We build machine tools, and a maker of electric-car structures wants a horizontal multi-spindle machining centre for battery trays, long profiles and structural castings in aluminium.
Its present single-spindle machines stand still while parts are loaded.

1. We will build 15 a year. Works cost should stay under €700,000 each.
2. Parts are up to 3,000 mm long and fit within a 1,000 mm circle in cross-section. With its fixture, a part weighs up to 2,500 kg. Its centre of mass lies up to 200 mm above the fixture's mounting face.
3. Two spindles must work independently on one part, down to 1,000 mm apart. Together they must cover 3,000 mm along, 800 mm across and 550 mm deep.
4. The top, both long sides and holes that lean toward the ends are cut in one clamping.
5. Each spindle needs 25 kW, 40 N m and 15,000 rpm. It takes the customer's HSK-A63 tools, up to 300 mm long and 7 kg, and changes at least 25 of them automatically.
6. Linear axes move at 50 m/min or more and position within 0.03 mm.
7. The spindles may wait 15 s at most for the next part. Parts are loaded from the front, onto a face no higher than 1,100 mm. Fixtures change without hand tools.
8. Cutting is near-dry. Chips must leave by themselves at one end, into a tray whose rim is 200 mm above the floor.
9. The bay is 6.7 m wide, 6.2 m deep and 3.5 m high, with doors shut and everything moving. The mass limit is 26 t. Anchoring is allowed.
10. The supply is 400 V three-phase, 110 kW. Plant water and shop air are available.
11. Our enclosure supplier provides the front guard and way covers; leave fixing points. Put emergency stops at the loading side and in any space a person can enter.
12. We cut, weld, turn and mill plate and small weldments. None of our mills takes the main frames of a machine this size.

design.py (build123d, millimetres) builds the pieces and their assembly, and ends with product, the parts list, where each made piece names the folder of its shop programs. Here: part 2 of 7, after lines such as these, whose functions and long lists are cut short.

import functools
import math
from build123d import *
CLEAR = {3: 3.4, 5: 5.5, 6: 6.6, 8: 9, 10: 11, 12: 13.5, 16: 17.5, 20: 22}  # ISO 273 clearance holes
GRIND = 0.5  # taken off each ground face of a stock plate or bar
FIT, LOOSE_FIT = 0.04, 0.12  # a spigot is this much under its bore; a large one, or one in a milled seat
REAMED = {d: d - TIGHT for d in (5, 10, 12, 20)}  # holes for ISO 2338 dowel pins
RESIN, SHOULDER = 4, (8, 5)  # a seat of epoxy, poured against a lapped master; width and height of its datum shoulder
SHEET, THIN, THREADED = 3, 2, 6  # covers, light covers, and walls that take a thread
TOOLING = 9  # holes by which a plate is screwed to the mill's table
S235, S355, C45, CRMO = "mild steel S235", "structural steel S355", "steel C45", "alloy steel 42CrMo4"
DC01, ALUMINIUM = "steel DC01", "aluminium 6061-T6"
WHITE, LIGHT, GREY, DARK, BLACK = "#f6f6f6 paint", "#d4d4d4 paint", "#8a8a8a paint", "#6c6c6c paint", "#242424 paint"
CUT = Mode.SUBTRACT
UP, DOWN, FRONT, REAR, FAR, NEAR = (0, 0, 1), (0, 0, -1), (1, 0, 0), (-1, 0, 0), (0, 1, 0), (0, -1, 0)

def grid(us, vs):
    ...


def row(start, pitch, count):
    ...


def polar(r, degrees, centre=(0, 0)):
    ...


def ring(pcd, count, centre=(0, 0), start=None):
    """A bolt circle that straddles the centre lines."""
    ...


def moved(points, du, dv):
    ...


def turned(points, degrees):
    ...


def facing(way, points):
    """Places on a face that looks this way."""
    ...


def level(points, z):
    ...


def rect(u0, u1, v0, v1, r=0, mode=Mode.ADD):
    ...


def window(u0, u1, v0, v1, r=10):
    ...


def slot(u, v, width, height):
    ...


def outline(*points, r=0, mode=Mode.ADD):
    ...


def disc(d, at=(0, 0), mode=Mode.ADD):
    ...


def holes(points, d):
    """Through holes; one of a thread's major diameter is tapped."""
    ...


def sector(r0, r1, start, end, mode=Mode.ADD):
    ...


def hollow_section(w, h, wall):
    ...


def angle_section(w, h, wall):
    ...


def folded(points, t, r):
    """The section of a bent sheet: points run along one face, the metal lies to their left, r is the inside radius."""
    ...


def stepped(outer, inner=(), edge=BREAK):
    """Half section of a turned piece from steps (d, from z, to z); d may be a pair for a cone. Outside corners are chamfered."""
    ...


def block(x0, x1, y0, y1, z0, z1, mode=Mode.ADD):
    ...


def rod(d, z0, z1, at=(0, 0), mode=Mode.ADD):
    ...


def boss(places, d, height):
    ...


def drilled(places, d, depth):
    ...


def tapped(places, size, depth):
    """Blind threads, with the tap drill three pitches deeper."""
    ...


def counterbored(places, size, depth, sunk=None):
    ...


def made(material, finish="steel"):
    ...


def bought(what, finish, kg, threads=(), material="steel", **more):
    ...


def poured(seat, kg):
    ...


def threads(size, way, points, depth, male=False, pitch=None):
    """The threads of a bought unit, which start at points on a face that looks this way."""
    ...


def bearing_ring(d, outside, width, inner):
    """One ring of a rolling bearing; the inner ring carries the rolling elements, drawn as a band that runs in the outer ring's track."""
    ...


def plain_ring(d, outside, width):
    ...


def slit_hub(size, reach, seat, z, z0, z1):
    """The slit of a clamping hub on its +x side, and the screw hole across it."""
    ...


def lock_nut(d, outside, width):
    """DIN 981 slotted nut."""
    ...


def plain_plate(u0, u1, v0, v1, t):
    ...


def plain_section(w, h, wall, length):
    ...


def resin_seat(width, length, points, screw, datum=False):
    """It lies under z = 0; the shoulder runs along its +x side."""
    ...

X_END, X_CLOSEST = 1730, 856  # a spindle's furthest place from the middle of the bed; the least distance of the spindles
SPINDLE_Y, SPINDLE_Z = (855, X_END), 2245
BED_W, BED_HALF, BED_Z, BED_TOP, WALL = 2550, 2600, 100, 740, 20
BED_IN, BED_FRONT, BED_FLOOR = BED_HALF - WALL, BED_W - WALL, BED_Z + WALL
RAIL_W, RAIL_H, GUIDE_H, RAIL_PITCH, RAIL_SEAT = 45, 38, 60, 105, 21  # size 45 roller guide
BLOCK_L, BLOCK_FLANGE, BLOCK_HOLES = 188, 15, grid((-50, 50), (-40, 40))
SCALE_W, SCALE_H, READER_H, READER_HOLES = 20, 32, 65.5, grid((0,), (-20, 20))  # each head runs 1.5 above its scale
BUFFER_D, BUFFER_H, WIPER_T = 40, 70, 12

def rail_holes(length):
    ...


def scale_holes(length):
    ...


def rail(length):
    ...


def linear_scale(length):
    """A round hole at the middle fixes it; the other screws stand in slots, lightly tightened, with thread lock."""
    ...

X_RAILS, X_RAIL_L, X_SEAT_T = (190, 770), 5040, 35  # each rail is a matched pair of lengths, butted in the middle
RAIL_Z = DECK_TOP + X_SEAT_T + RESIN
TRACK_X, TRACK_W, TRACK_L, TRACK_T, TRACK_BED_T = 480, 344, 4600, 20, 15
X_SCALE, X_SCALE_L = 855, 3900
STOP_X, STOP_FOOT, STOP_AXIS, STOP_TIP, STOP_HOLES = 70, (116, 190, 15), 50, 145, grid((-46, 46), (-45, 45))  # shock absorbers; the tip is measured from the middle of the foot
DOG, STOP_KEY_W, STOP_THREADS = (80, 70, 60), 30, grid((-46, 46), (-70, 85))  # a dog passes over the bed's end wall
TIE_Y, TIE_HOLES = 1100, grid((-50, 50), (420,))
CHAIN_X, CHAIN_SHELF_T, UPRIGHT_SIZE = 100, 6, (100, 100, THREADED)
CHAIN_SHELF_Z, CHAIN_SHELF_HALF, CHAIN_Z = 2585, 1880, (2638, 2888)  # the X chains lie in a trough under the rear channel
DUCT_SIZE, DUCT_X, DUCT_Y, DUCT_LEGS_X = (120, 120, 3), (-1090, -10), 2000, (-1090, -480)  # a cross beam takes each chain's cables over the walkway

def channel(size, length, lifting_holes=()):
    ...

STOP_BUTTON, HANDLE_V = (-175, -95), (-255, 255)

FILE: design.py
@bought("keypad 8 x 4, self-adhesive", "#b4bcc0 plastic", 0.1, material="silicone")
def make_control_keys():
    with BuildPart() as part:
        block(-125, 85, -145, -45, 0, 1)
        with Locations((-20, -95, 2)), GridLocations(26, 24, 8, 4):
            Box(19, 17, 2)
    return part.part


@bought("yellow legend ring 66, self-adhesive", "yellow plastic", 0.01, material="PA6")
def make_stop_collar():
    return plain_ring(30, 66, 3)


PANEL_THREAD = threads(22, UP, [(0, 0, 0)], 16, True, 1.5)


@bought("emergency stop head 42, M22 x 1.5", "red plastic", 0.05, PANEL_THREAD, "PA6")
def make_stop_button():
    with BuildPart() as part:
        rod(22, -16, 0)
        rod(29, 0, 22)
        rod(42, 22, 40)
    return part.part


STOP_BOX_HOLES = grid((0,), (-48, 48))


@bought("emergency stop button in a box 72 x 72, two channels, 24 V, IP66", "yellow plastic", 0.25, material="PC")
def make_stop_box():  # on each drum stand and in the walkway
    with BuildPart() as part:
        block(-36, 36, -36, 36, 0, 55)
        block(-12, 12, -58, 58, 0, 4)
        rod(29, 55, 70)
        rod(42, 70, 88)
        drilled(facing(UP, level(STOP_BOX_HOLES, 4)), CLEAR[6], 4)
    return part.part


@bought("panel nut M22 x 1.5", "zinc steel", 0.015, threads(22, UP, [(0, 0, 6)], 6, pitch=1.5))
def make_panel_nut():
    return lock_nut(22, 31, 6)


@bought("key switch M22 x 1.5, two channels, 24 V, with one key of its own, which it lets go only at off", "chrome", 0.06, PANEL_THREAD, "PA6")
def make_key_switch():
    with BuildPart() as part:
        rod(22, -16, 0)
        rod(19, -40, -16)
        rod(32, 0, 12)
        block(-11, 11, -1.5, 1.5, 12, 36)
    return part.part


@bought("service socket M22 x 1.5 with flap", "light grey plastic", 0.15, PANEL_THREAD, "PA6")
def make_service_socket():
    with BuildPart() as part:
        rod(22, -16, 0)
        rod(19, -40, -16)
        with BuildSketch():
            rect(-65, 65, -65, 65, 8)
        extrude(amount=14)
    return part.part


HANDLE_FEET = [(0, v, 0) for v in HANDLE_V]


@bought("tubular handle 25 x 560", "aluminium", 0.5, threads(6, DOWN, HANDLE_FEET, 14), "aluminium")
def make_panel_handle():
    with BuildPart() as part:
        for v in HANDLE_V:
            block(-14, 14, v - 18, v + 18, 0, 55)
        boss(facing(FAR, [(0, -280, 50)]), 25, 560)
        drilled(facing(DOWN, HANDLE_FEET), 6, 14)
    return part.part


# ---------------------------------------------------------------- Service frame
BACK, BASE_Z, BASE_TOP, EAVES, ROOF_TOP, FASCIA_H, FASCIA_D = -1985, 160, 340, 2410, 2460, 280, 32
BASE_SIZE, ROOF_SIZE, SLIM_SIZE = (100, BASE_TOP - BASE_Z, THREADED), (100, ROOF_TOP - EAVES, THREADED), (50, 50, 3)
CABINET_X, INNER_X, JOIST_X = BACK + 50, -1330, (-695, -60)
FRAME_END, FRAME_HALF, UPRIGHT_Y, BAY = BED_HALF - 50, BED_HALF - 100, 2230, 1090
UPRIGHT_HOLES = row(150, 295, 7)
SERVICE_FEET = grid((CABINET_X,), (-2400, 0, 2400)) + grid((-1030,), (-FRAME_END, FRAME_END)) + [(INNER_X, 0)]
ROOF_RUNS = {"short": 605, "medium": 995, "long": 1175}
ROOF_BAYS = [("short", -2565), ("medium", -1960), ("long", -965), ("long", 210), ("long", 1385)]
ROOF_X, ROOF_W, ROOF_RIB = BACK + 35, 610, (43, 4)
ROOF_RIBS_Y = [ROOF_BAYS[0][1]] + [y + ROOF_RUNS[run] for run, y in ROOF_BAYS]
FASCIA_END_L, FASCIA_HOLE, FASCIA_IN, FASCIA_ANGLE = 1380, 100, 20, (50, 30, THIN)
WALKWAY_X, WALKWAY_SHIFT, WALKWAY_T = (-1320, -10), 30, 8
WALKWAY_HOLES = grid((INNER_X + WALKWAY_SHIFT, JOIST_X[1] + WALKWAY_SHIFT), (-500, 500))
DOOR_W, DOOR_PITCH, DOOR_FACE, STIFFENER, STIFFENERS_U = 720, 740, 5.5, (40, 20, 2), (80, 635)  # doors, and their outside from the frame
DOOR_Z, WALKWAY_DOOR_Z, WALKWAY_POSTS_X, DOOR_SWING = (315, 2435), (350, 2400), (-1110, -370), 120
DOOR_INSET, HINGE_AXIS, HINGE_V = (DOOR_PITCH - DOOR_W) / 2, (-5, -7), (-800, 800)  # from the middle of a post; from the hinged edge and the outside
DOOR_EDGES = row(DOOR_INSET - 3 * DOOR_PITCH, DOOR_PITCH, 3)
LATCH_U, LATCH_GRIP, GRAB_U, DOOR_STUD = 680, DOOR_FACE + SLIM_SIZE[0], 585, (140, -850)  # on a door: from its hinged edge and its middle height
TRAY_X, TRAY_Z, TRAY_H = -1130, (685, 2265), 100
BOX_AT, BOX_W, BOX_H, BOX_D, BOX_HOLES = (-1775, 1630), 380, 600, 210, grid((-100, 100), (-270, 270))
OILER_AT, TANK_AT, TANK_HOLES = (-1770, 1005), (-1805, 575), grid((-70, 70), (45,))
BOARD_W, BOARD_H, BOARD_HOLES, BOARD_LIFT = 100, 70, grid((-45, 45), (-30, 30)), 12
LID_HOLES, FASCIA_BRACKETS = grid((-176, 176), row(-268, 268, 3)), grid((215, 1045), (210,))
MOUNT_X, MOUNT_Y, MOUNT_H, FLOOR_T = -1370, (50 - UPRIGHT_Y, -SHEET / 2), 1950, 8
RECESS_Y, OILER_WALL_Y = UPRIGHT_Y - 47, UPRIGHT_Y + 50 + THREADED
MAINS_WAY, SLOT_Z, CABLE_SLOT = (-1700, -1895), [z + 65 for z in TRAY_Z], (400, 110)  # cable ways through the cabinet's floor and wall
PARTITION_WAYS = grid((-1720,), (1200, 1260)) + grid(row(-1780, -45, 3), (1780,))  # the cooler's water; the fluid units' cables
WALKWAY_STOP, DOOR_SWITCH = (-1200, 1400), (-1145, 1700)
MODULES = {  # width, height, depth
    "Main switch": (140, 260, 140), "Line filter": (200, 400, 240), "Line module": (300, 400, 270), "Large motor module": (150, 400, 270),
    "Motor module": (100, 400, 270), "Small motor module": (50, 400, 270), "Cnc unit": (50, 400, 270), "Safety controller": (300, 140, 130),
    "Power supply": (150, 140, 150), "Contactor": (60, 140, 120), "Fuse block": (220, 140, 90), "Earth bar": (250, 40, 40), "Cabinet cooler": (400, 400, 200),
}
CABINET_ROWS = {  # the door that each row of modules lies behind, and its height
    (0, 1900): ["Line module"] + ["Large motor module"] * 2,
    (1, 1900): ["Large motor module"] * 4,
    (2, 1900): ["Motor module"] * 6,
    (0, 1300): ["Line filter", "Main switch"],
    (1, 1300): ["Cnc unit"] + ["Small motor module"] * 3 + ["Motor module"] * 3,
    (2, 1300): ["Cabinet cooler"],
    (0, 950): ["Fuse block", "Contactor", "Contactor", "Earth bar"],
    (1, 950): ["Power supply", "Power supply", "Safety controller"],
}
FLUID_UNITS = {"Chiller": (480, 580, 1350, 370), "Hydraulic unit": (480, 600, 800, 1110), "Mql unit": (400, 360, 650, 1830)}  # x, y, z sizes and y
FLUID_X = -1660
FLUID_WAYS = grid((FLUID_X,), (300, 440, 1830))  # plant water in and out, shop air
HANDLE_AT, HANDLE_D = (25, -10), 70  # the main switch's shaft, in y and z from its middle
MAINS_HOLE, BOX_WAY, BOX_WAY_HOLE, BED_STUD = 60, (BOX_AT[0], BOX_AT[1] + 200), 30, (-2150, 450)


def cabinet_layout():
    """Each module's name, y and z on the mounting plate."""
    for (door, z), names in CABINET_ROWS.items():
        y = DOOR_EDGES[door] + 45
        for name in names:
            yield name, y + MODULES[name][0] / 2, z
            y += MODULES[name][0] + 5


def module_holes(name):
    reach = MODULES[name][1] / 2 + 18
    return grid((0,), (-reach, reach))


def fluid_holes(name):
    reach = FLUID_UNITS[name][1] / 2 + 20
    return grid((-150, 150), (-reach, reach))


def fascia_holes(length):
    return (FASCIA_HOLE, length - FASCIA_HOLE)


def bay_middles():
    return row(-1.5 * BAY, BAY, 4)


def frame_beam(size, length, top=(), side=()):
    """A hollow section with M6 threads in its top (across, along) and in its -x side (up, along)."""
    with BuildPart() as part:
        with BuildSketch():
            hollow_section(*size)
        extrude(amount=length)
        if top:
            drilled(facing(FAR, [(u, size[1] / 2, z) for u, z in top]), 6, size[2])
        if side:
            drilled(facing(REAR, [(-size[0] / 2, v, z) for v, z in side]), 6, size[2])
    return part.part


def along_bays(offsets):
    return [FRAME_HALF - y - offset for y in bay_middles() for offset in offsets]


@made(S235, WHITE)
def make_base_end_beam():
    return plain_section(*BASE_SIZE, -BACK)


@made(S235, WHITE)
def make_base_joist():
    return frame_beam(BASE_SIZE, 2 * FRAME_HALF, top=grid((WALKWAY_SHIFT,), along_bays((-500, 500))))


@made(S235, WHITE)
def make_base_sill():
    return plain_section(*BASE_SIZE, JOIST_X[1] - JOIST_X[0] - BASE_SIZE[0])


@made(S235, WHITE)
def make_foot_pad():
    with BuildPart() as part:
        block(-35, 35, -35, 35, 0, 30)
        rod(20, 0, 30, mode=CUT)
    return part.part


@bought("levelling foot 100, M20 x 125", "#cdd8d6 plastic", 0.6, threads(20, UP, [(0, 0, 155)], 110, True))
def make_levelling_foot():
    with BuildPart() as part:
        with BuildSketch(Plane.XZ):
            stepped([(100, 0, 8), ((100, 36), 8, 30), (20, 30, 155)], edge=0)
        revolve(axis=Axis.Z)
    return part.part


@made(S235, WHITE)
def make_tie_plate():
    with BuildPart() as part:
        with BuildSketch():
            rect(-90, 90, BASE_TOP - 100, 460)
            holes(TIE_HOLES, CLEAR[12])
        extrude(amount=10)
    return part.part


@made(S235, WHITE)
def make_upright():
    with BuildPart() as part:
        add(frame_beam(UPRIGHT_SIZE, EAVES - BASE_TOP, side=grid((0,), UPRIGHT_HOLES)))
        drilled(facing(NEAR, [(0, -UPRIGHT_SIZE[1] / 2, (a + b) / 2) for a, b in zip(UPRIGHT_HOLES, UPRIGHT_HOLES[1:])]), 6, THREADED)
    return part.part


@made(S235, WHITE)
def make_recess_header():
    return plain_section(*SLIM_SIZE, -10 - INNER_X - 50)


@made(S235, WHITE)
def make_cross_beam():
    return plain_section(*DUCT_SIZE, DUCT_X[1] - DUCT_X[0])


@made(S235, WHITE)
def make_cross_beam_leg():
    (y, z), half, header = (DUCT_Y, CHAIN_Z[0]), DUCT_SIZE[0] / 2, RECESS_Y + 18
    with BuildPart() as part:
        with BuildSketch():
            outline((y + half, z + half - 10), (y + half, z - half + 10), (header - 15, ROOF_TOP), (header + 18, ROOF_TOP), (header + 18, ROOF_TOP + 30))
        extrude(amount=10)
    return part.part


@made(S235, WHITE)
def make_slim_upright():
    return plain_section(*SLIM_SIZE, EAVES - BASE_TOP)


@made(S235, WHITE)
def make_roof_beam():
    fascia = [FRAME_HALF - y - hole for run, y in ROOF_BAYS[:4] for hole in fascia_holes(ROOF_RUNS[run])]
    return frame_beam(ROOF_SIZE, 2 * FRAME_HALF, grid((FASCIA_IN - 50,), fascia))


@made(S235, WHITE)
def make_roof_end_beam():
    short = ROOF_RUNS["short"]
    return frame_beam(ROOF_SIZE, -BACK, grid((50 - FASCIA_IN, FASCIA_IN - 50), fascia_holes(short) + tuple(short + hole for hole in fascia_holes(FASCIA_END_L))))


@made(S235, WHITE)
def make_roof_rib():
    height, t = ROOF_RIB
    return plain_plate(0, height, 0, ROOF_W, t)


@made(DC01, WHITE)
def make_roof():
    return plain_plate(0, ROOF_W, ROOF_RIBS_Y[0] - ROOF_RIB[1] / 2, ROOF_RIBS_Y[-1] + ROOF_RIB[1] / 2, THIN)


def channel_run(length, screws=()):
    """A cold-formed channel along x, whose outside lies on z = 0."""
    with BuildPart() as part:
        with BuildSketch(Plane.YZ):
            rect(0, FASCIA_H, 0, FASCIA_D)
            rect(THIN, FASCIA_H - THIN, THIN, FASCIA_D, mode=CUT)
        extrude(amount=length)
        for u in screws:
            drilled(facing(NEAR, [(u, 0, FASCIA_IN)]), CLEAR[6], THIN)
    return part.part


def fascia(length):
    return channel_run(length, fascia_holes(length))


@made(DC01, WHITE)
def make_fascia_cap():
    return plain_plate(THIN, FASCIA_H - THIN, THIN, FASCIA_D, THIN)


@made(DC01, WHITE)
def make_short_fascia():
    return fascia(ROOF_RUNS["short"])


@made(DC01, WHITE)
def make_medium_fascia():
    return fascia(ROOF_RUNS["medium"])


@made(DC01, WHITE)
def make_long_fascia():
    return fascia(ROOF_RUNS["long"])


@made(DC01, WHITE)
def make_end_fascia():
    return fascia(FASCIA_END_L)


@made(DC01, WHITE)
def make_fascia_bracket():  # carries a cable duct
    with BuildPart() as part:
        with BuildSketch():
            angle_section(*FASCIA_ANGLE)
        extrude(amount=140)
    return part.part


@made(DC01, WHITE)
def make_inner_wall():
    with BuildPart() as part:
        with BuildSketch():
            rect(-BAY / 2, BAY / 2, BASE_TOP, EAVES)
            for z in SLOT_Z:
                slot(0, z, *CABLE_SLOT)
        extrude(amount=SHEET)
    return part.part


@made(DC01, WHITE)
def make_side_wall():
    with BuildPart() as part:
        with BuildSketch():
            rect(RECESS_Y, BED_IN, BASE_TOP, EAVES)
            holes(grid((UPRIGHT_Y, FRAME_END), [BASE_TOP + z for z in UPRIGHT_HOLES]), CLEAR[6])
            window(2360, 2440, 2200, 2340)
            window(2320, 2480, 1040, 1120)
            holes([(2440, 680)], 40)
        extrude(amount=SHEET)
    return part.part


@made(DC01, WHITE)
def make_recess_wall():
    with BuildPart() as part:
        with BuildSketch():
            rect(INNER_X + 50, -10, BASE_TOP, EAVES)
            for x, z, w, h in ((-555, 2090, 55, 180), (-760, 1760, 55, 110), (-570, 1720, 55, 170), (-660, 1540, 50, 170), (-1085, 490, 55, 120)):
                window(x - w / 2, x + w / 2, z - h / 2, z + h / 2)
            holes(grid((-890, -720, -640, -590, -510, -460), (1140, 1315)), 32)
            holes([(-1060, 1840), (-1020, 1840), (-890, 1840), (-900, 1640), (-790, 1600), (-790, 1470), (-490, 1560), (-805, 1200), (-1120, 1040), (-1085, 650)], 32)
            holes(grid((-1020, -940, -860), (2000, 2140)) + grid((-700, -600), (2165,)) + grid((-960,), (1160, 1300, 1500, 1620)) + grid((-1020,), (1340, 1725)), CLEAR[8])
            holes(grid(row(-690, 50, 6), (985,)) + grid(row(-565, 65, 3), (1430,)) + grid((-470,), (1745, 1845)), CLEAR[8])
        extrude(amount=SHEET)
    return part.part


@made(S235, WHITE)
def make_doorway_wall():  # closes the far end of the walkway, round the door by which tools are loaded
    with BuildPart() as part:
        with BuildSketch():
            rect(INNER_X + 50 + SHEET, -10, BASE_TOP, EAVES)
            rect(*WALKWAY_POSTS_X, BASE_TOP, EAVES - 70, mode=CUT)
            holes(moved(STOP_BOX_HOLES, *WALKWAY_STOP) + moved(STOP_BOX_HOLES, *DOOR_SWITCH), 6)
        extrude(amount=THREADED)
    return part.part


@made(S235, WHITE)
def make_lubricator_wall():
    with BuildPart() as part:
        with BuildSketch():
            rect(BACK, INNER_X + 40, BASE_TOP, EAVES)
            rect(CABINET_X + 50, INNER_X - 50, EAVES, ROOF_TOP)
            holes(moved(BOX_HOLES, *BOX_AT) + moved(TANK_HOLES, *OILER_AT) + moved(TANK_HOLES, *TANK_AT), 6)
            holes([BOX_WAY], BOX_WAY_HOLE)
        extrude(amount=THREADED)
    return part.part


DRIP_TRAY_L = 600


@made(DC01, WHITE)
def make_drip_tray():
    return channel_run(DRIP_TRAY_L)


def door_sheet(heights, *openings):
    """A door lies on its outside, with the middle of its hinged edge on the origin."""
    half = (heights[1] - heights[0]) / 2
    with BuildPart() as part:
        with BuildSketch():
            rect(0, DOOR_W, -half, half, 5)
            holes([(LATCH_U, 0), *openings], 22.5)
            holes(grid((GRAB_U,), HANDLE_V), CLEAR[6])
        extrude(amount=THIN)
    return part.part


def switch_shaft():
    """Where the main switch's shaft meets its door."""
    y, z = next((y, z) for name, y, z in cabinet_layout() if name == "Main switch")
    return y + HANDLE_AT[0] - DOOR_EDGES[0], z + HANDLE_AT[1] - sum(DOOR_Z) / 2


@made(DC01, WHITE)
def make_cabinet_door():
    return door_sheet(DOOR_Z)


@made(DC01, WHITE)
def make_switch_door():
    return door_sheet(DOOR_Z, switch_shaft())


@made(DC01, WHITE)
def make_walkway_door():
    return door_sheet(WALKWAY_DOOR_Z)


STIFFENER_L = 2000


@made(S235, WHITE)
def make_door_stiffener():
    return plain_section(*STIFFENER, STIFFENER_L)


GASKET_T = 5


@bought("foam gasket 10 x 5, EPDM, self-adhesive", "black rubber", 0.06, material="foam rubber EPDM")
def make_door_gasket():  # the latched door squeezes it to 3.5 against the frame
    half = (DOOR_Z[1] - DOOR_Z[0]) / 2
    with BuildPart() as part:
        with BuildSketch():
            rect(2, DOOR_W - 2, 2 - half, half - 2)
            rect(12, DOOR_W - 12, 12 - half, half - 12, mode=CUT)
        extrude(amount=GASKET_T)
    return part.part


HINGE = "weld-on door hinge 14 x 100, with a stop at 120 degrees"


@bought(HINGE, WHITE, 0.14, material=S235)
def make_hinge_post():  # the frame lies toward +x, the door toward +y
    with BuildPart() as part:
        with BuildSketch():
            disc(14)
            rect(0, DOOR_FACE - HINGE_AXIS[1], -3, 3)
            outline(*turned([(0, 0), (-HINGE_AXIS[1], 0), (-HINGE_AXIS[1], 25), (0, 25)], DOOR_SWING))
        extrude(amount=50, both=True)
        rod(60, -25.05, 25.05, mode=CUT)
        rod(8, -26, 26)
    return part.part


@bought(HINGE, WHITE, 0.14, material=S235)
def make_hinge_leaf():
    with BuildPart() as part:
        with BuildSketch():
            disc(14)
            rect(0, -HINGE_AXIS[1], 0, 45)
            disc(8.1, mode=CUT)
        extrude(amount=25, both=True)
    return part.part


LATCH = "weld-on quarter-turn latch for a double-bit key, grip 55.5, with detent and seal"


@bought(LATCH, "zinc steel", 0.2, material=S235)
def make_latch_housing():
    with BuildPart() as part:
        with BuildSketch(Plane.XZ):
            stepped([(22, -2, THIN), (36, THIN, 6), (22, 6, LATCH_GRIP - 0.05)], [(12.1, -2, LATCH_GRIP - 0.05)], 0)
        revolve(axis=Axis.Z)
        with BuildSketch(Plane.XY.offset(LATCH_GRIP - 12.05)):
            sector(5, 9, -60, 60)
        extrude(amount=6.1, mode=CUT)
    return part.part


@bought(LATCH, "zinc steel", 0.1)
def make_latch_tongue():
    with BuildPart() as part:
        rod(12, 0, LATCH_GRIP)
        with BuildSketch(Plane.YZ.offset(-10)):  # its ramps draw the door onto the gasket
            outline(*moved([(-4, 0), (4, 0), (10, 2), (10, 4), (-10, 4), (-10, 2)], 0, LATCH_GRIP))
        extrude(amount=55)
        with BuildSketch(Plane.XY.offset(LATCH_GRIP - 12)):
            sector(5, 8.9, -15, 15)
        extrude(amount=6)
    return part.part


@bought("safety door switch with plunger, two channels, 24 V, IP67", "red plastic", 0.3, material="PA6")
def make_door_switch():
    with BuildPart() as part:
        block(-12, 90, -20, 20, 0, 30)
        block(-12, 12, -58, 58, 0, 4)
        rod(16, THIN - THREADED - LATCH_GRIP, 0, (80, 0))
        drilled(facing(UP, level(STOP_BOX_HOLES, 4)), CLEAR[6], 4)
    return part.part


def grommet(cable_d, hole, wall):
    with BuildPart() as part:
        with BuildSketch(Plane.XZ):
            stepped([(hole, -wall, 0), (hole + 10, 0, 6)], [(cable_d, -wall, 6)], 0)
        revolve(axis=Axis.Z)
    return part.part


@bought("stepped cable grommet 60, for 20 to 45", "black rubber", 0.03, material="rubber EPDM")
def make_mains_grommet():
    return grommet(45, MAINS_HOLE, FLOOR_T)


@bought("stepped cable grommet 30, for 6 to 16", "black rubber", 0.01, material="rubber EPDM")
def make_box_grommet():
    return grommet(16, BOX_WAY_HOLE, THREADED)


@bought("oval cable entry 400 x 110 x 43, with a split foam insert, IP54", "black rubber", 0.3, material="rubber EPDM")
def make_slot_grommet():  # its insert is not drawn
    width, height = CABLE_SLOT
    with BuildPart() as part:
        for more, depth in ((10, 4), (0, MOUNT_X - INNER_X - SHEET)):
            with BuildSketch():
                SlotOverall(width + more, height + more)
                slot(0, 0, width - 6, height - 6)
            extrude(amount=depth)
    return part.part


def floor_outline(way):
    rect(CABINET_X + 5, INNER_X - 5, 0, way * 2 * BAY)
    rect(CABINET_X + 50, INNER_X - 50, 0, way * (OILER_WALL_Y - THREADED))


@made(S235, WHITE)
def make_cabinet_floor():
    with BuildPart() as part:
        with BuildSketch():
            floor_outline(-1)
            holes([MAINS_WAY], MAINS_HOLE)
        extrude(amount=FLOOR_T)
    return part.part


@made(S235, WHITE)
def make_fluid_floor():
    with BuildPart() as part:
        with BuildSketch():
            floor_outline(1)
            holes([hole for name, size in FLUID_UNITS.items() for hole in moved(fluid_holes(name), FLUID_X, size[3])], 8)
            holes(FLUID_WAYS, MAINS_HOLE)
        extrude(amount=FLOOR_T)
    return part.part


@made(DC01, WHITE)
def make_partition():  # shuts the electrical half of the cabinet off from water and oil
    with BuildPart() as part:
        with BuildSketch():
            rect(CABINET_X, INNER_X, BASE_TOP + FLOOR_T, EAVES)
            rect(CABINET_X + 50, INNER_X - 50, EAVES, ROOF_TOP)
            holes(PARTITION_WAYS, BOX_WAY_HOLE)
        extrude(amount=SHEET)
    return part.part


@made(S235, WHITE)
def make_mounting_plate():
    with BuildPart() as part:
        with BuildSketch():
            rect(*MOUNT_Y, EAVES - MOUNT_H, EAVES)
            holes([hole for name, y, z in cabinet_layout() for hole in moved(module_holes(name), y, z)], 6)
            for y, z in grid(bay_middles()[:2], SLOT_Z):
                slot(y, z, *CABLE_SLOT)
        extrude(amount=THREADED)
    return part.part


@made(DC01, WHITE)
def make_cable_tray():
    length = 2 * BAY - 10
    with BuildPart() as part:
        with BuildSketch():
            folded([(INNER_X + SHEET, 0), (TRAY_X, 0), (TRAY_X, TRAY_H)], THIN, THIN)
        extrude(amount=length)
        with BuildSketch(Plane.YZ.offset(TRAY_X)):
            for z in row(length / 12, length / 6, 6):
                rect(20, TRAY_H - 20, z - 130, z + 130, 10)
        extrude(amount=-THIN, mode=CUT)
    return part.part

@made(S235, "zinc steel")
def make_walkway():
    with BuildPart() as part:
        with BuildSketch(mode=Mode.PRIVATE) as sheet:
            rect(*WALKWAY_X, 2 - BAY / 2, BAY / 2 - 2, 5)
            holes(WALKWAY_HOLES, CLEAR[6])
        blank = sheet.face()
        openings = [Pos(sum(WALKWAY_X) / 2, 0) * place * Wire.make_rect(42, 42) for place in GridLocations(60, 60, 20, 16).local_locations]
        extrude(Face(blank.outer_wire(), blank.inner_wires() + openings), amount=WALKWAY_T, dir=UP, clean=False)
    return part.part


WALL_BOX = "sheet steel enclosure 380 x 600 x 210, IP66, with cover"


@bought(WALL_BOX, WHITE, 11, threads(6, UP, level(LID_HOLES, BOX_D - 12), 10) + threads(3, UP, level(BOARD_HOLES, 3 + BOARD_LIFT), 9))
def make_wall_box():
    w, h, d = BOX_W / 2, BOX_H / 2, BOX_D - 12
    with BuildPart() as part:
        block(-w, w, -h, h, 0, d)
        block(1.5 - w, w - 1.5, 1.5 - h, h - 1.5, 3, d - 10, CUT)
        block(22 - w, w - 22, 8 - h, h - 8, d - 10, d, CUT)
        boss(facing(UP, level(BOARD_HOLES, 3)), 6, BOARD_LIFT)
        drilled(facing(UP, level(BOARD_HOLES, 3 + BOARD_LIFT)), 3, 9)
        drilled(facing(UP, level(BOX_HOLES, 3)), CLEAR[6], 3)
        drilled(facing(UP, level(LID_HOLES, d)), 6, 10)
        rod(30, 0, 3, (0, 200), CUT)
        for x in (25 - w, w - 25):
            block(x - 15, x + 15, h, h + 40, 0, 3)
        boss(facing(FAR, [(w - 60, h, z) for z in (40, 75, 110)]), 24, 14)  # blind glands
        drilled(facing(NEAR, [(x, -h, 60) for x in (-25, 25)]), 12, 1.5)
    return part.part


@bought(WALL_BOX, WHITE, 3.5)
def make_wall_box_cover():
    with BuildPart() as part:
        block(4 - BOX_W / 2, BOX_W / 2 - 4, 4 - BOX_H / 2, BOX_H / 2 - 4, 0, 12)
        block(26 - BOX_W / 2, BOX_W / 2 - 26, 6 - BOX_H / 2, BOX_H / 2 - 6, 0, 10, CUT)
        counterbored(facing(UP, level(LID_HOLES, 12)), 6, 12)
    return part.part


@made("FR4", "green plastic")
def make_sensor_board():
    with BuildPart() as part:
        with BuildSketch():
            rect(-BOARD_W / 2, BOARD_W / 2, -BOARD_H / 2, BOARD_H / 2)
            holes(BOARD_HOLES, 3.2)
        extrude(amount=1.6)
    return part.part


def tank(w, d, h):
    """A tapered reservoir that hangs under its lid, with a wall bracket."""
    with BuildSketch(Plane.XZ) as top:
        rect(8 - w / 2, w / 2 - 8, 12, d - 8, 10)
    with BuildSketch(Plane.XZ.offset(h)) as bottom:
        rect(28 - w / 2, w / 2 - 28, 25, d - 25, 10)
    loft([top.sketch.face(), bottom.sketch.face()])
    block(-w / 2, w / 2, 0, 8, 0, d)
    block(-120, 120, 0, 65, 0, 4)
    drilled(facing(UP, level(TANK_HOLES, 4)), CLEAR[6], 4)


@bought("central lubrication pump 24 V 60 W, 6 litres, with level and pressure switch", WHITE, 9, material="aluminium")
def make_lubrication_pump():
    with BuildPart() as part:
        tank(276, 190, 165)
        boss(facing(FAR, [(0, 8, 90)]), 90, 130)
        block(40, 90, 65, 120, 65, 115)
        boss(facing(FAR, [(-90, 8, 140)]), 60, 15)
    return part.part


@bought("lubricant reservoir 10 litres with level switch 24 V", WHITE, 12, material="aluminium")
def make_lubricant_tank():
    with BuildPart() as part:
        tank(302, 240, 200)
        boss(facing(FAR, [(-70, 8, 90)]), 62, 35)
        boss(facing(FAR, [(x, 8, z) for x, z in grid((-138, 0, 138), (40, 228))]), 12, 7)
    return part.part


def module(name):
    """A cabinet module on its two fixing tabs."""
    w, h, d = MODULES[name]
    with BuildPart() as part:
        block(-w / 2, w / 2, -h / 2, h / 2, 0, d)
        block(-w / 2, w / 2, -h / 2 - 30, h / 2 + 30, 0, 3)
        drilled(facing(UP, level(module_holes(name), 3)), CLEAR[6], 3)
    return part.part


@bought("main switch and circuit breaker 400 V 200 A, with an extension shaft", "black plastic", 3.5)
def make_main_switch():
    with BuildPart() as part:
        add(module("Main switch"))
        rod(12, MODULES["Main switch"][2], MOUNT_X - BACK + DOOR_FACE - 9, (-HANDLE_AT[0], HANDLE_AT[1]))
    return part.part


@bought("door-coupling handle M22 x 1.5, IP65, which lets go of the shaft only at off", "#c0281e plastic", 0.2, PANEL_THREAD, "PA6")
def make_main_switch_handle():
    with BuildPart() as part:
        rod(22, -16, 0)
        rod(21, -22, -16)
        rod(HANDLE_D, 0, 12)
        block(-8, 8, -30, 30, 12, 36)
        rod(16, -22, -6, mode=CUT)
    return part.part


@bought("line filter and choke 400 V 120 kW", "zinc steel", 50)
def make_line_filter():
    return module("Line filter")


@bought("regenerative line module 400 V to 600 V DC, 120 kW, with 200 A link bars", "dark grey plastic", 23)
def make_line_module():
    return module("Line module")


@bought("motor module 600 V DC, 85 A, 141 A peak, with 200 A link bars, safe torque off, brake output", "dark grey plastic", 15)
def make_large_motor_module():
    return module("Large motor module")


@bought("motor module 600 V DC, 30 A, 90 A peak, with 200 A link bars, safe torque off, brake output", "dark grey plastic", 8)
def make_motor_module():
    return module("Motor module")


@bought("double motor module 600 V DC, 2 x 5 A, 15 A peak, with 200 A link bars, safe torque off, brake outputs", "dark grey plastic", 5.5)
def make_small_motor_module():
    return module("Small motor module")


@bought("CNC control unit 24 V 280 W with encoder hubs", "dark grey plastic", 4)
def make_cnc_unit():
    return module("Cnc unit")


@bought("safety controller 24 V with fail-safe inputs and valve outputs", "yellow plastic", 2)
def make_safety_controller():
    return module("Safety controller")


@bought("power supply 400 V to 24 V 40 A", "aluminium", 3.3)
def make_power_supply():
    return module("Power supply")


@bought("contactor with motor protection 400 V 12 A, coil 24 V", "grey plastic", 0.8)
def make_contactor():
    return module("Contactor")


@bought("fuse block: 400 V three-pole 6, 16 and 20 A, and eight electronic 24 V fuses", "grey plastic", 2)
def make_fuse_block():
    return module("Fuse block")


@bought("protective earth bar, copper, with ten terminals to 95 mm2", "copper", 1.2)
def make_earth_bar():
    return module("Earth bar")


@bought("air-to-water cabinet cooler 4 kW with 24 V 90 W fan", LIGHT, 17)
def make_cabinet_cooler():
    return module("Cabinet cooler")


STUD_L = 20


@bought("weld-on earth stud M8 x 20 with nut and serrated washer", "zinc steel", 0.02, material=S235)
def make_earth_stud():
    with BuildPart() as part:
        rod(16, 0, 10)
        rod(8, 10, STUD_L)
    return part.part


def fluid_unit(name):
    w, d, h, _ = FLUID_UNITS[name]
    with BuildPart() as part:
        block(-w / 2, w / 2, -d / 2, d / 2, 0, h)
        block(-w / 2, w / 2, -d / 2 - 35, d / 2 + 35, 0, 5)
        drilled(facing(UP, level(fluid_holes(name), 5)), CLEAR[8], 5)
    return part.part


@bought("water chiller 400 V, 14 kW cooling, with a condenser for plant water, 2 m3/h", LIGHT, 220)
def make_chiller():
    return fluid_unit("Chiller")


@bought("hydraulic power pack 400 V 3 kW, 80 bar, with relief valve, accumulator, water-cooled oil and 24 V valves", LIGHT, 150)
def make_hydraulic_unit():
    return fluid_unit("Hydraulic unit")


@bought("minimum-quantity lubrication and air unit 24 V, two channels, with a bulkhead for hose bundles", LIGHT, 40)
def make_mql_unit():
    return fluid_unit("Mql unit")


# ---------------------------------------------------------------- Column (y counts from its spindle; the far column is the mirror image)
RAM_HALF, BAR_T, SADDLE_T, BASE_T, GUIDE_BAR_T = 175, 39, 60 - 2 * GRIND, 30, 35
Z_BLOCK_FACE = -RAM_HALF - BAR_T
SADDLE_FACE = Z_BLOCK_FACE - GUIDE_H
SADDLE_BACK = SADDLE_FACE - SADDLE_T
GUIDE_FACE = SADDLE_BACK - GUIDE_H
BAR_BACK = GUIDE_FACE - RESIN - GUIDE_BAR_T
COLUMN_Z = RAIL_Z + GUIDE_H + RESIN
FOOT_TOP = COLUMN_Z + BASE_T
COLUMN_X, COLUMN_OUT, COLUMN_NECK, COLUMN_IN, HEEL_X = (240, 905), -790, -645, 400, 20
COLUMN_KNEE, COLUMN_SHOULDER, COLUMN_DECK, COLUMN_TOP, SKIN_T = 1560, 1965, 2170, 2345, 12
COLUMN_INSIDE = (COLUMN_X[0] + WALL, COLUMN_X[1] - WALL)
BASE_REAR, BASE_NOTCH, TOE_STOP_Y = 5, (210, -765), X_CLOSEST - COLUMN_IN - STOP_TIP  # the notch clears the rear post in an overrun
TOE_STOP_HOLES = moved(turned(STOP_THREADS, 180), STOP_X, TOE_STOP_Y)
RIBS_X, RIB_T, RIB_H, CROSS_RIBS_Y, BASE_BOSS, TOE = (390, 724), 30, (150, 85, 50), (-230, -70), (660, -160), (420, 160)  # behind the toe, the base runs on under the magazine
FLANK, DECK_GUSSETS_X = ((HEEL_X + 5, 1140), (185, 1630), 1800), (375, 750)
TOE_BOLTS, TOE_T, TOE_BAR, TOE_BAR_AT, TOE_BAR_L = grid((520, 695), (COLUMN_Z + BASE_T / 2,)), 6, (150, 30, 3), (585, 785), 400
X_BLOCKS, X_CLAMP = grid(X_RAILS, (-670, -390)) + list(zip(X_RAILS, (250, 90))), (X_RAILS[1], -130)  # four blocks stand right under the box, two under the toe
COIL_Y, COIL_L, COIL_HOLES, X_READER_Y = -120, 540, grid((-110, 110), row(-160, 80, 5)), 85
Y_RAILS, Y_RAIL_Z, Y_RAIL_L, Y_BLOCKS_Z, Y_CLAMP_Z = (275, 870), 1590, 1510, (-30, -366), -198
Y_SCALE_L, Y_SCALE_Z, Y_READER, SCALE_BAR = 1100, 1600, (790, -200), (110, 20)
Y_SCALE_SEAT = SADDLE_BACK - READER_H - 1.5 - SCALE_H
SCREW_LIFT, SCREW_D, JOURNAL_D, LEAD, JOURNAL_L = 55, 40, 30, 20, (92, 30)  # ball screws
Y_SCREW, Y_THRUST_Z, Y_SCREW_L, BRACKET_T, THRUST_T, Y_THRUST_T = (572, -455), 2020, 1150, 30, 70, 50
NUT_BRACKET_T = {"Y": 70, "Z": 60}
Y_NUT_Z = Y_THRUST_Z - Y_THRUST_T - BUFFER_H - NUT_BRACKET_T["Y"] / 2 - SPINDLE_Z
CARRIER_Z, CARRIER_T = -260, 40 - 2 * GRIND  # the nut hangs on a carrier, which is bolted to the saddle above its lower rail
WEB_FACE = Y_SCREW[1] - SCREW_LIFT - RESIN
THRUST = {"Y": (100, 38, ring(80, 8), 8), "Z": (80, 28, ring(63, 6), 6)}  # axial bearings: diameter, width, holes, screw
NUT_HOLES = [polar(39, a) for a in (30, 150, 210, 330)]
BRACKET_HALF, BRACKET_H, STEADY_H, STEADY_BOLTS, BUFFER_AT = 95, 95, 91, (-60, 60), 75
Y_THRUST_HALF, Y_THRUST_SUNK, Y_THRUST_BOLTS, Y_BUFFERS = 135, 20, grid((-114, *STEADY_BOLTS, 114), (0,)), grid((-88, 88), (0,))  # its dowels stand in line with the buffers
THRUST_BOLTS, THRUST_DOWELS = grid((-50, 50), (-18, 18)), grid((-78, 78), (0,))
Y_NUT_BOLTS, Y_NUT_DOWELS, Z_NUT_BOLTS = grid((-52, 52), (-18, 18)), grid((-20, 20), (0,)), grid((-15, 15), (-60, 60))
Y_LOW_BUFFERS = grid((Y_SCREW[0] - 45, Y_SCREW[0] + 45), (-304,))
SERVO = {  # flange, spigot, shaft, its length, bolt circle, screw, length
    "Lift": (192, 180, 38, 80, 215, 12, 400), "Heavy": (192, 180, 38, 80, 215, 12, 340), "Small": (155, 130, 32, 58, 165, 10, 250),
}
SERVO_FLANGE = 15
MAST, MAST_Z, MAST_SIZE = (200, -505), (1900, 2990), (80, 80, 4)
JUNCTION, JUNCTION_HOLES = (-560, 1420), grid((-75, 75), (-115, 115))
DECK_TOOLING = grid((310, 835), (-600, -475)) + moved(grid((-105, 105), (0,)), *Y_SCREW)
JUNCTION_WAY, BASE_WAY, SERVO_WAY = (-595, 1420), (400, -595), (430, -590)  # cable ways
MANIFOLD_X, MANIFOLD_RISE, MANIFOLD_HOLES, MANIFOLD_WAY = 330, 75, grid((-30, 30), (0,)), (34, 66)
RAM_MANIFOLD_Z, SPINDLE_PORTS = -200, grid((-15, 15), (-92,))
SKIN_SLOPE = math.degrees(math.atan2(COLUMN_NECK - COLUMN_OUT, COLUMN_SHOULDER - COLUMN_KNEE))
MAGAZINE, MAGAZINE_Y, MAGAZINE_R, POTS, POT_L, GUARD_R, BRACKET_Y = (-570, 1650), 370, 300, 29, 50, 712, (180, 210)
MAGAZINE_BOLTS, DISC_BOLTS, POT_BOLT_R, GUARD_HOLES = ring(180, 4), ring(90, 6), 272, ring(270, 3, start=90)
SHUTTLE_Y, SHUTTLE_PARK, SHUTTLE_REACH, SHUTTLE_SIZE, SHUTTLE_LUGS = 282, -100, 385, 80, grid((95, 335), (-50, 50))
TOOL_GROOVE = MAGAZINE_R + POT_L + 18
SHUTTLE_RANGE, SHUTTLE_SWING = (MAGAZINE[0] + TOOL_GROOVE - SHUTTLE_REACH - SHUTTLE_PARK, 815), 520  # the arm swings down beyond the rail's end, well behind the work, then goes forward
SHUTTLE_POST, POST_FLANGE_T, SHUTTLE_RISE = (80, 60, 4), 15, 400
SHUTTLE_WAY = (SHUTTLE_PARK + SHUTTLE_RANGE[0] - 250, FOOT_TOP + SHUTTLE_RISE + 45)  # its cable comes through the guard
GUARD_WAY = moved([SHUTTLE_WAY], -MAGAZINE[0], -MAGAZINE[1])
ARM_PIVOT = (SHUTTLE_Y, FOOT_TOP + 145 + SHUTTLE_RISE)
ARM_TOOL = (MAGAZINE_Y - ARM_PIVOT[0], MAGAZINE[1] - ARM_PIVOT[1])
ARM_LEAN = math.degrees(math.atan2(*ARM_TOOL))  # the fork is turned by it, so that its mouth lies along the swing
ARM_SWING = ARM_LEAN + 180 - math.degrees(math.asin(ARM_PIVOT[0] / math.hypot(*ARM_TOOL)))
HAND_OVER_Z = ARM_PIVOT[1] - math.sqrt(math.hypot(*ARM_TOOL) ** 2 - ARM_PIVOT[0] ** 2)  # there a tool 350 long lies under the swing of the largest part
HAND_OVER_X = SHUTTLE_PARK + SHUTTLE_RANGE[1] + SHUTTLE_REACH + MAGAZINE_R + POT_L - TOOL_GROOVE  # of the tool's flange
ARM_RELEASE = 15  # degrees past the pot or the spindle, which take the fork off the tool
ARM_BOLTS, GRIPPER_HOLES = ring(56, 4), grid((-103, -75), (-12,))
GROOVE_D, JAW_STROKE, JAW_BITE = 55, 10, 0.5  # the gripper groove of HSK-A63; a tool stops the jaw this much short of its end


def block_holes(centres, swap=False):
    return [hole for centre in centres for hole in moved([p[::-1] for p in BLOCK_HOLES] if swap else BLOCK_HOLES, *centre)]


def servo_holes(size):
    return ring(SERVO[size][4], 4)


def skin_slope():
    """The sloping outside of the column, looking outward, with its origin at the knee."""
    return Plane((0, COLUMN_OUT, COLUMN_KNEE), x_dir=FRONT, z_dir=(0, *polar(1, 180 - SKIN_SLOPE)))


@made(S355, DARK)
def make_column_base():
    (x, y), front = BASE_NOTCH, COLUMN_X[1]
    with BuildPart() as part:
        with BuildSketch():
            outline((BASE_REAR, y), (x, y), (x, COLUMN_OUT), (front, COLUMN_OUT), (front, TOE[1]), TOE, (TOE[0], COLUMN_IN), (BASE_REAR, COLUMN_IN), r=5)
            holes(block_holes(X_BLOCKS + [X_CLAMP]) + Y_LOW_BUFFERS, 10)
            holes(moved(COIL_HOLES, TRACK_X, COIL_Y), CLEAR[10])
            holes(TOE_STOP_HOLES, CLEAR[12])
            holes(moved(READER_HOLES, X_SCALE, X_READER_Y), CLEAR[6])
            holes([BASE_WAY], 60)
        extrude(amount=BASE_T)
        tapped(facing(FAR, [(x, TOE[1], z - COLUMN_Z) for x, z in TOE_BOLTS]), 8, 22)
    return part.part


@poured("an X guide block", 0.11)
def make_block_resin():
    return resin_seat(120, 120, BLOCK_HOLES, 10, True)


@poured("a linear motor's coil", 1.25)
def make_coil_resin():
    return resin_seat(TRACK_W, COIL_L, COIL_HOLES, 10)


@made(S355, DARK)
def make_column_face():
    with BuildPart() as part:
        with BuildSketch():
            outline((BAR_BACK, FOOT_TOP), (COLUMN_OUT, FOOT_TOP), (COLUMN_OUT, COLUMN_KNEE), (COLUMN_NECK, COLUMN_SHOULDER), (COLUMN_NECK, COLUMN_DECK + 30), (BAR_BACK, COLUMN_TOP))
            slot(-562, 2055, 50, 110)
            slot(-562, 1768, 50, 190)
            slot(-715, 1150, 60, 200)
            holes(moved(JUNCTION_HOLES, *JUNCTION), 6)
            holes([JUNCTION_WAY], 70)
        extrude(amount=WALL)
    return part.part


@made(S355, DARK)
def make_column_skin():  # the column is welded, not cast, since no mill here could machine such a casting
    (x0, x1), upright = COLUMN_INSIDE, Plane.XZ.offset(-COLUMN_OUT)
    with BuildPart() as part:
        with BuildSketch(Plane.YZ.offset(x0)):
            folded([(COLUMN_NECK, COLUMN_DECK), (COLUMN_NECK, COLUMN_SHOULDER), (COLUMN_OUT, COLUMN_KNEE), (COLUMN_OUT, FOOT_TOP)], SKIN_T, 36)
        extrude(amount=x1 - x0)
        with BuildSketch(upright):
            rect(500, 810, 1130, 1470, 30)
            rect(300, 340, 1340, 1470, 18)
            rect(400, 440, 1340, 1470, 18)
        with BuildSketch(skin_slope()):
            rect(460, 635, 100, 340, 30)
            rect(770, 835, 120, 310, 30)
            rect(280, 325, 160, 300, 20)
            with Locations((MANIFOLD_X, MANIFOLD_RISE)):
                RectangleRounded(*MANIFOLD_WAY, 8)
            for hole in moved(MANIFOLD_HOLES, MANIFOLD_X, MANIFOLD_RISE):
                disc(8, hole)
        with BuildSketch(Plane.XZ.offset(-COLUMN_NECK)):
            rect(500, 540, 2055, 2115, 15)
            rect(600, 672, 2020, 2117, 15)
            rect(800, 860, 2035, 2117, 20)
            for hole in grid((358, 396), row(2030, 38, 3)):
                disc(24, hole)
        extrude(amount=-SKIN_T, mode=CUT)
    return part.part


@made(S355, DARK)
def make_far_column_skin():
    with BuildPart() as part:
        add(make_column_skin())
        mirror(about=Plane.XZ, mode=Mode.REPLACE)
    return part.part


@made(S355, DARK)
def make_column_web():
    with BuildPart() as part:
        with BuildSketch():
            rect(*COLUMN_INSIDE, FOOT_TOP, COLUMN_DECK)
            for x, z in grid((385, 760), (1250, 1750)):
                slot(x, z, 80, 300)
            holes([(Y_SCREW[0] + u, Y_THRUST_Z - Y_SCREW_L - BRACKET_T / 2) for u in STEADY_BOLTS], 12)
            holes(moved(Y_THRUST_BOLTS, Y_SCREW[0], Y_THRUST_Z - Y_THRUST_T / 2), 16)
            holes(moved(Y_BUFFERS, Y_SCREW[0], Y_THRUST_Z - Y_THRUST_T / 2), REAMED[12])
        extrude(amount=WALL)
    return part.part


@made(S355, DARK)
def make_column_heel():
    with BuildPart() as part:
        with BuildSketch():
            outline((HEEL_X + 5, FOOT_TOP), (COLUMN_X[0], FOOT_TOP), (COLUMN_X[0], COLUMN_KNEE), (COLUMN_X[0] - 15, COLUMN_KNEE), (HEEL_X + 5, 1020))
        extrude(amount=WALL)
    return part.part


@made(S355, DARK)
def make_column_flank():
    low, top, _ = FLANK
    with BuildPart() as part:
        with BuildSketch():
            outline((low[0], FOOT_TOP), (COLUMN_X[0], FOOT_TOP), (COLUMN_X[0], top[1]), top, low)
        extrude(amount=WALL)
    return part.part


@made(S355, DARK)
def make_flank_tip():  # carries the flank on up the slope of the skin
    _, (x, z), tip = FLANK
    low, high = ((height - COLUMN_KNEE) / math.cos(math.radians(SKIN_SLOPE)) for height in (z + SKIN_T * math.sin(math.radians(SKIN_SLOPE)), tip))
    with BuildPart() as part:
        with BuildSketch():
            outline((x, low), (COLUMN_X[0], low), (COLUMN_X[0], high), (COLUMN_X[0] - 6, high))
        extrude(amount=SKIN_T)
    return part.part


@made(S355, DARK)
def make_deck_gusset():
    deck, back = COLUMN_DECK + BRACKET_T, BAR_BACK - SKIN_T
    with BuildPart() as part:
        with BuildSketch():
            outline((COLUMN_NECK + 12, deck), (back, deck), (back, COLUMN_TOP - 8), (COLUMN_NECK + 12, deck + 8))
        extrude(amount=WALL)
    return part.part


@made(S355, DARK)
def make_guide_back():  # behind a Y guide, where it stands above the deck
    return plain_plate(0, DECK_GUSSETS_X[0] + WALL - COLUMN_INSIDE[0], COLUMN_DECK + BRACKET_T, COLUMN_TOP - 8, SKIN_T)


@made(S355, DARK)
def make_y_guide_bar():
    with BuildPart() as part:
        block(-35, 35, FOOT_TOP - Y_RAIL_Z, COLUMN_TOP - Y_RAIL_Z, 0, GUIDE_BAR_T)
        drilled(facing(UP, level(rail_holes(Y_RAIL_L), GUIDE_BAR_T)), 12, GUIDE_BAR_T)
    return part.part


@poured("a Y rail", 0.67)
def make_y_rail_resin():
    return resin_seat(RAIL_W, Y_RAIL_L, rail_holes(Y_RAIL_L), 12, True)


@made(S235, DARK)
def make_y_scale_bar():
    w, t = SCALE_BAR
    with BuildPart() as part:
        reach = COLUMN_INSIDE[1] - Y_READER[0]
        block(-reach, w - reach, -Y_SCALE_L / 2, Y_SCALE_L / 2, 0, t)
        drilled(facing(UP, level(scale_holes(Y_SCALE_L), t)), 6, t)
    return part.part


@poured("a Y scale", 0.15)
def make_y_scale_resin():
    return resin_seat(SCALE_W, Y_SCALE_L, scale_holes(Y_SCALE_L), 6)


@made(S355, DARK)
def make_column_deck():
    (x0, x1), (x, _) = COLUMN_INSIDE, Y_SCREW
    with BuildPart() as part:
        with BuildSketch():
            outline((x0, COLUMN_NECK), (x1, COLUMN_NECK), (x1, BAR_BACK), (x + 115, BAR_BACK), (x + 115, -345), (x - 115, -345), (x - 115, BAR_BACK), (x0, BAR_BACK))
            holes([Y_SCREW], SERVO["Lift"][1] + LOOSE_FIT)
            holes(moved(servo_holes("Lift"), *Y_SCREW), 12)
            holes([SERVO_WAY], 40)
            holes(DECK_TOOLING, TOOLING)
        extrude(amount=BRACKET_T)
    return part.part


@poured("a ball screw's bearing bracket", 0.08)
def make_bracket_resin():  # one master, hung on the Y rails, gives both brackets their line
    return resin_seat(2 * Y_THRUST_HALF, 42, Y_THRUST_BOLTS + Y_BUFFERS, 16)


@made(S355, DARK)
def make_base_rib():  # from the column's web out to the toe; it dips under saddle and ram
    high, middle, low = RIB_H
    with BuildPart() as part:
        with BuildSketch():
            outline((WEB_FACE, 0), (TOE[1], 0), (TOE[1], low), (SADDLE_FACE + 8, low), (SADDLE_BACK - 2, middle), (BAR_BACK, high), (WEB_FACE, high))
        extrude(amount=RIB_T)
    return part.part


@made(S235, DARK)
def make_base_cross_rib():
    return plain_plate(RIBS_X[0] + RIB_T, RIBS_X[1], 0, RIB_H[2], WALL)


@made(S235, DARK)
def make_base_gusset():
    with BuildPart() as part:
        with BuildSketch():
            outline((0, 0), (140, 0), (140, 8), (0, RIB_H[2]))
        extrude(amount=WALL)
    return part.part


@made(S235, DARK)
def make_base_boss():  # takes an eye bolt
    with BuildPart() as part:
        rod(80, 0, RIB_H[2])
        rod(20, 0, RIB_H[2], mode=CUT)
    return part.part


@made(S235, WHITE)
def make_toe_bracket():  # with its bar and crank, it carries the way cover between the columns
    with BuildPart() as part:
        with BuildSketch():
            outline((495, 752), (720, 752), (720, 890), (680, 890), (680, 805), (545, 805), (545, 890), (495, 890), r=4)
            holes(TOE_BOLTS, CLEAR[8])
            holes(grid((520, 700), (872,)), CLEAR[8])
        extrude(amount=TOE_T)
    return part.part


@made(S235, WHITE)
def make_toe_bar():
    return channel(TOE_BAR, TOE_BAR_L)


@made(S235, WHITE)
def make_toe_crank():
    with BuildPart() as part:
        with BuildSketch():
            folded([(-180, 893), (-125, 893), (-45, 838), (0, 838)], SHEET, SHEET)
        extrude(amount=40)
    return part.part


@made(S235, WHITE)
def make_mast():
    return plain_section(*MAST_SIZE, MAST_Z[1] - MAST_Z[0])


@made(S235, GREY)
def make_chain_bracket():
    with BuildPart() as part:
        with BuildSketch():
            rect(-95, 95, -72, 72, 8)
            window(-34, 34, -34, 34, 12)
            holes(grid((-70, 70), (-45, 45)), 14)
        extrude(amount=10)
    return part.part


@made(S355, DARK)
def make_x_dog():
    w, length, height = DOG
    return plain_plate(-length / 2, length / 2, -height, 0, w)


COIL_H = GUIDE_H - 1.5


@bought("linear motor primary 600 V 41 A, 6 kN, 15.5 kN peak, water-cooled", "black plastic", 62, threads(10, UP, level(COIL_HOLES, COIL_H), 20))
def make_linear_motor_coil():
    with BuildPart() as part:
        block(-TRACK_W / 2, TRACK_W / 2, -COIL_L / 2, COIL_L / 2, 0, COIL_H)
        drilled(facing(UP, level(COIL_HOLES, COIL_H)), 10, 20)
    return part.part


@bought("roller guide rail size 45 x 1510", "steel", 15.1)
def make_y_rail():
    return rail(Y_RAIL_L)


@bought("sealed absolute linear scale 1100", "aluminium", 1.8, material="aluminium")
def make_y_scale():
    return linear_scale(Y_SCALE_L)


@bought("junction box 600 V with keyed power and signal sockets, IP67", LIGHT, 4, material="aluminium")
def make_junction_box():
    with BuildPart() as part:
        block(-90, 90, -100, 100, 0, 100)
        block(-90, 90, -130, 130, 0, 4)
        drilled(facing(UP, level(JUNCTION_HOLES, 4)), CLEAR[6], 4)
    return part.part


@bought("hose manifold with 24 V valves, for water, oil, air and lubricant", "aluminium", 0.9, material="aluminium")
def make_hose_manifold():
    with BuildPart() as part:
        block(-42, 42, -40, 40, 0, 30)
        boss(facing(FAR, [(x, 40, 15) for x in (-22, 0, 22)]), 20, 45)
        drilled(facing(UP, level(MANIFOLD_HOLES, 30)), CLEAR[8], 30)
    return part.part


def servo_case(size):
    flange, spigot, shaft, _, _, screw, length = SERVO[size]
    with BuildPart() as part:
        with BuildSketch():
            rect(-flange / 2, flange / 2, -flange / 2, flange / 2, 12)
            holes(servo_holes(size), CLEAR[screw])
        extrude(amount=SERVO_FLANGE)
        with BuildSketch(Plane.XY.offset(SERVO_FLANGE)):
            if size == "Lift":
                RegularPolygon(flange / 2 - 4, 8, major_radius=False, rotation=22.5)
            else:
                disc(flange - 8)
        extrude(amount=length - 50 - SERVO_FLANGE)
        rod(0.7 * flange, length - 50, length)
        rod(spigot - FIT, -4, 0)
        boss(facing(REAR, [(8 - flange / 2, 0, length - 85)]), 44, 38)  # keyed power and encoder socket
        rod(shaft + 0.1, -4, 40, mode=CUT)
        rod(0.5 * flange + 1, 40, length - 70, mode=CUT)
    return part.part


def servo_shaft(size):
    flange, _, shaft, out, _, _, length = SERVO[size]
    with BuildPart() as part:
        with BuildSketch(Plane.XZ):
            stepped([(shaft, -out, 40.05), (0.5 * flange, 40.05, length - 70.05)])
        revolve(axis=Axis.Z)
    return part.part


HEAVY_SERVO = "servo motor 600 V 30 A, 48 Nm, 120 Nm peak, 3000 rpm, with 24 V brake of 60 Nm and absolute encoder"
LIFT_SERVO = "servo motor 600 V 38 A, 70 Nm, 160 Nm peak, 3000 rpm, with 24 V brake of 85 Nm and absolute encoder"
SMALL_SERVO = "servo motor 600 V 16 A, 25 Nm, 70 Nm peak, 3000 rpm, with 24 V brake and absolute encoder"


@bought(HEAVY_SERVO, WHITE, 33)
def make_heavy_servo():
    return servo_case("Heavy")


@bought(HEAVY_SERVO, "steel", 11)
def make_heavy_servo_rotor():
    return servo_shaft("Heavy")


@bought(LIFT_SERVO, WHITE, 41)
def make_lift_servo():
    return servo_case("Lift")


@bought(LIFT_SERVO, "steel", 14)
def make_lift_servo_rotor():
    return servo_shaft("Lift")


@bought(SMALL_SERVO, BLACK, 17)
def make_small_servo():
    return servo_case("Small")


@bought(SMALL_SERVO, "steel", 5)
def make_small_servo_rotor():
    return servo_shaft("Small")


COUPLING_REACH, COUPLING_SCREWS = 29, (15, 75)
COUPLING_THREADS = threads(8, FAR, [(COUPLING_REACH, -1, z) for z in COUPLING_SCREWS], 20)


def coupling(bore):
    with BuildPart() as part:
        with BuildSketch(Plane.XZ):
            stepped([(80, 0, 30), (72, 30, 60), (80, 60, 90)], [(JOURNAL_D, 0, 42), (24, 42, 50), (bore, 50, 90)], 0)
        revolve(axis=Axis.Z)
        for z in COUPLING_SCREWS:
            slit_hub(8, COUPLING_REACH, 10, z, z - 15, z + 15)
    return part.part


@bought("bellows coupling 200 Nm with clamping hubs 30 and 38", "aluminium", 0.9, COUPLING_THREADS, "aluminium")
def make_y_coupling():
    return coupling(SERVO["Lift"][2])


@bought("bellows coupling 150 Nm with clamping hubs 30 and 32", "aluminium", 0.9, COUPLING_THREADS, "aluminium")
def make_z_coupling():
    return coupling(SERVO["Small"][2])


def ball_screw(length):
    """The driven journal stands on z = 0, the threaded length hangs below it."""
    with BuildPart() as part:
        with BuildSketch(Plane.XZ):
            stepped([(JOURNAL_D, -length - JOURNAL_L[1], -length), (SCREW_D, -length, 0), (JOURNAL_D, 0, JOURNAL_L[0])])
        revolve(axis=Axis.Z)
    return part.part


def ball_nut():
    with BuildPart() as part:
        with BuildSketch():
            disc(93)
            rect(-50, 50, -35, 35, mode=Mode.INTERSECT)
            holes(NUT_HOLES, CLEAR[8])
        extrude(amount=14)
        rod(63 - FIT, -90, 0)
        rod(SCREW_D + 0.1, -90, 14, mode=CUT)
    return part.part


JOURNAL_NUT_W = 9
JOURNAL_THREAD = {axis: threads(JOURNAL_D, UP, [(0, 0, size[1] + JOURNAL_NUT_W + 2)], JOURNAL_NUT_W + 5, True, 1.5) for axis, size in THRUST.items()}
Z_SCREW_L = 1100


@bought("ground ball screw 40 x 20 x 1150 with preloaded two-start flange nut, C 75 kN", "steel", 11, JOURNAL_THREAD["Y"])
def make_y_ball_screw():
    return ball_screw(Y_SCREW_L)


@bought("ground ball screw 40 x 20 x 1150 with preloaded two-start flange nut, C 75 kN", "steel", 1.9)
def make_y_ball_nut():
    return ball_nut()


@bought("ground ball screw 40 x 20 x 1100 with preloaded flange nut", "steel", 10.8, JOURNAL_THREAD["Z"])
def make_z_ball_screw():
    return ball_screw(Z_SCREW_L)


@bought("ground ball screw 40 x 20 x 1100 with preloaded flange nut", "steel", 1.9)
def make_z_ball_nut():
    return ball_nut()


THRUST_BEARING = {axis: f"sealed axial angular contact bearing ZKLF 30 x {size[0]} x {size[1]} for screw mounting" for axis, size in THRUST.items()}


def thrust_housing(d, width, bolts, screw):
    with BuildPart() as part:
        add(bearing_ring(JOURNAL_D, 54, width, False))
        add(plain_ring(53, d, width))
        drilled(facing(UP, level(bolts, width)), CLEAR[screw], width)
    return part.part


@bought(THRUST_BEARING["Y"], "steel", 1.45)
def make_y_thrust_outer_ring():
    return thrust_housing(*THRUST["Y"])


@bought(THRUST_BEARING["Y"], "steel", 0.25)
def make_y_thrust_inner_ring():
    return bearing_ring(JOURNAL_D, 54, THRUST["Y"][1], True)


@bought(THRUST_BEARING["Z"], "steel", 0.55)
def make_z_thrust_outer_ring():
    return thrust_housing(*THRUST["Z"])


@bought(THRUST_BEARING["Z"], "steel", 0.2)
def make_z_thrust_inner_ring():
    return bearing_ring(JOURNAL_D, 54, THRUST["Z"][1], True)


@bought("slotted lock nut KMK 6, M30 x 1.5, with locking insert", "blackened steel", 0.05, threads(JOURNAL_D, UP, [(0, 0, JOURNAL_NUT_W)], JOURNAL_NUT_W, pitch=1.5))
def make_journal_nut():
    return lock_nut(JOURNAL_D, 45, JOURNAL_NUT_W)


@bought("ball bearing 6206-2RS, 30 x 62 x 16", "steel", 0.1)
def make_steady_outer_ring():
    return bearing_ring(JOURNAL_D, 62, 16, False)


@bought("ball bearing 6206-2RS, 30 x 62 x 16", "steel", 0.1)
def make_steady_inner_ring():
    return bearing_ring(JOURNAL_D, 62, 16, True)


def bearing_bracket(bore, t, half=BRACKET_HALF, height=BRACKET_H):
    """The screw's axis is z; the seat lies at y = -SCREW_LIFT."""
    with BuildSketch() as section:
        rect(-half, half, -SCREW_LIFT, height - SCREW_LIFT)
        disc(bore, mode=CUT)
    extrude(section.sketch, amount=t)


@made(C45, "blackened steel")
def make_thrust_bracket():
    with BuildPart() as part:
        bearing_bracket(50, THRUST_T)
        tapped(facing(UP, level(THRUST["Z"][2], THRUST_T)), 6, 16)
        tapped(facing(DOWN, level(grid((-BUFFER_AT, BUFFER_AT), (0,)), 0)), 10, 20)
        counterbored(facing(FAR, [(u, BRACKET_H - SCREW_LIFT, THRUST_T / 2 + w) for u, w in THRUST_BOLTS]), 12, BRACKET_H)
        drilled(facing(NEAR, [(u, -SCREW_LIFT, THRUST_T / 2 + w) for u, w in THRUST_DOWELS]), REAMED[12], 25)
    return part.part
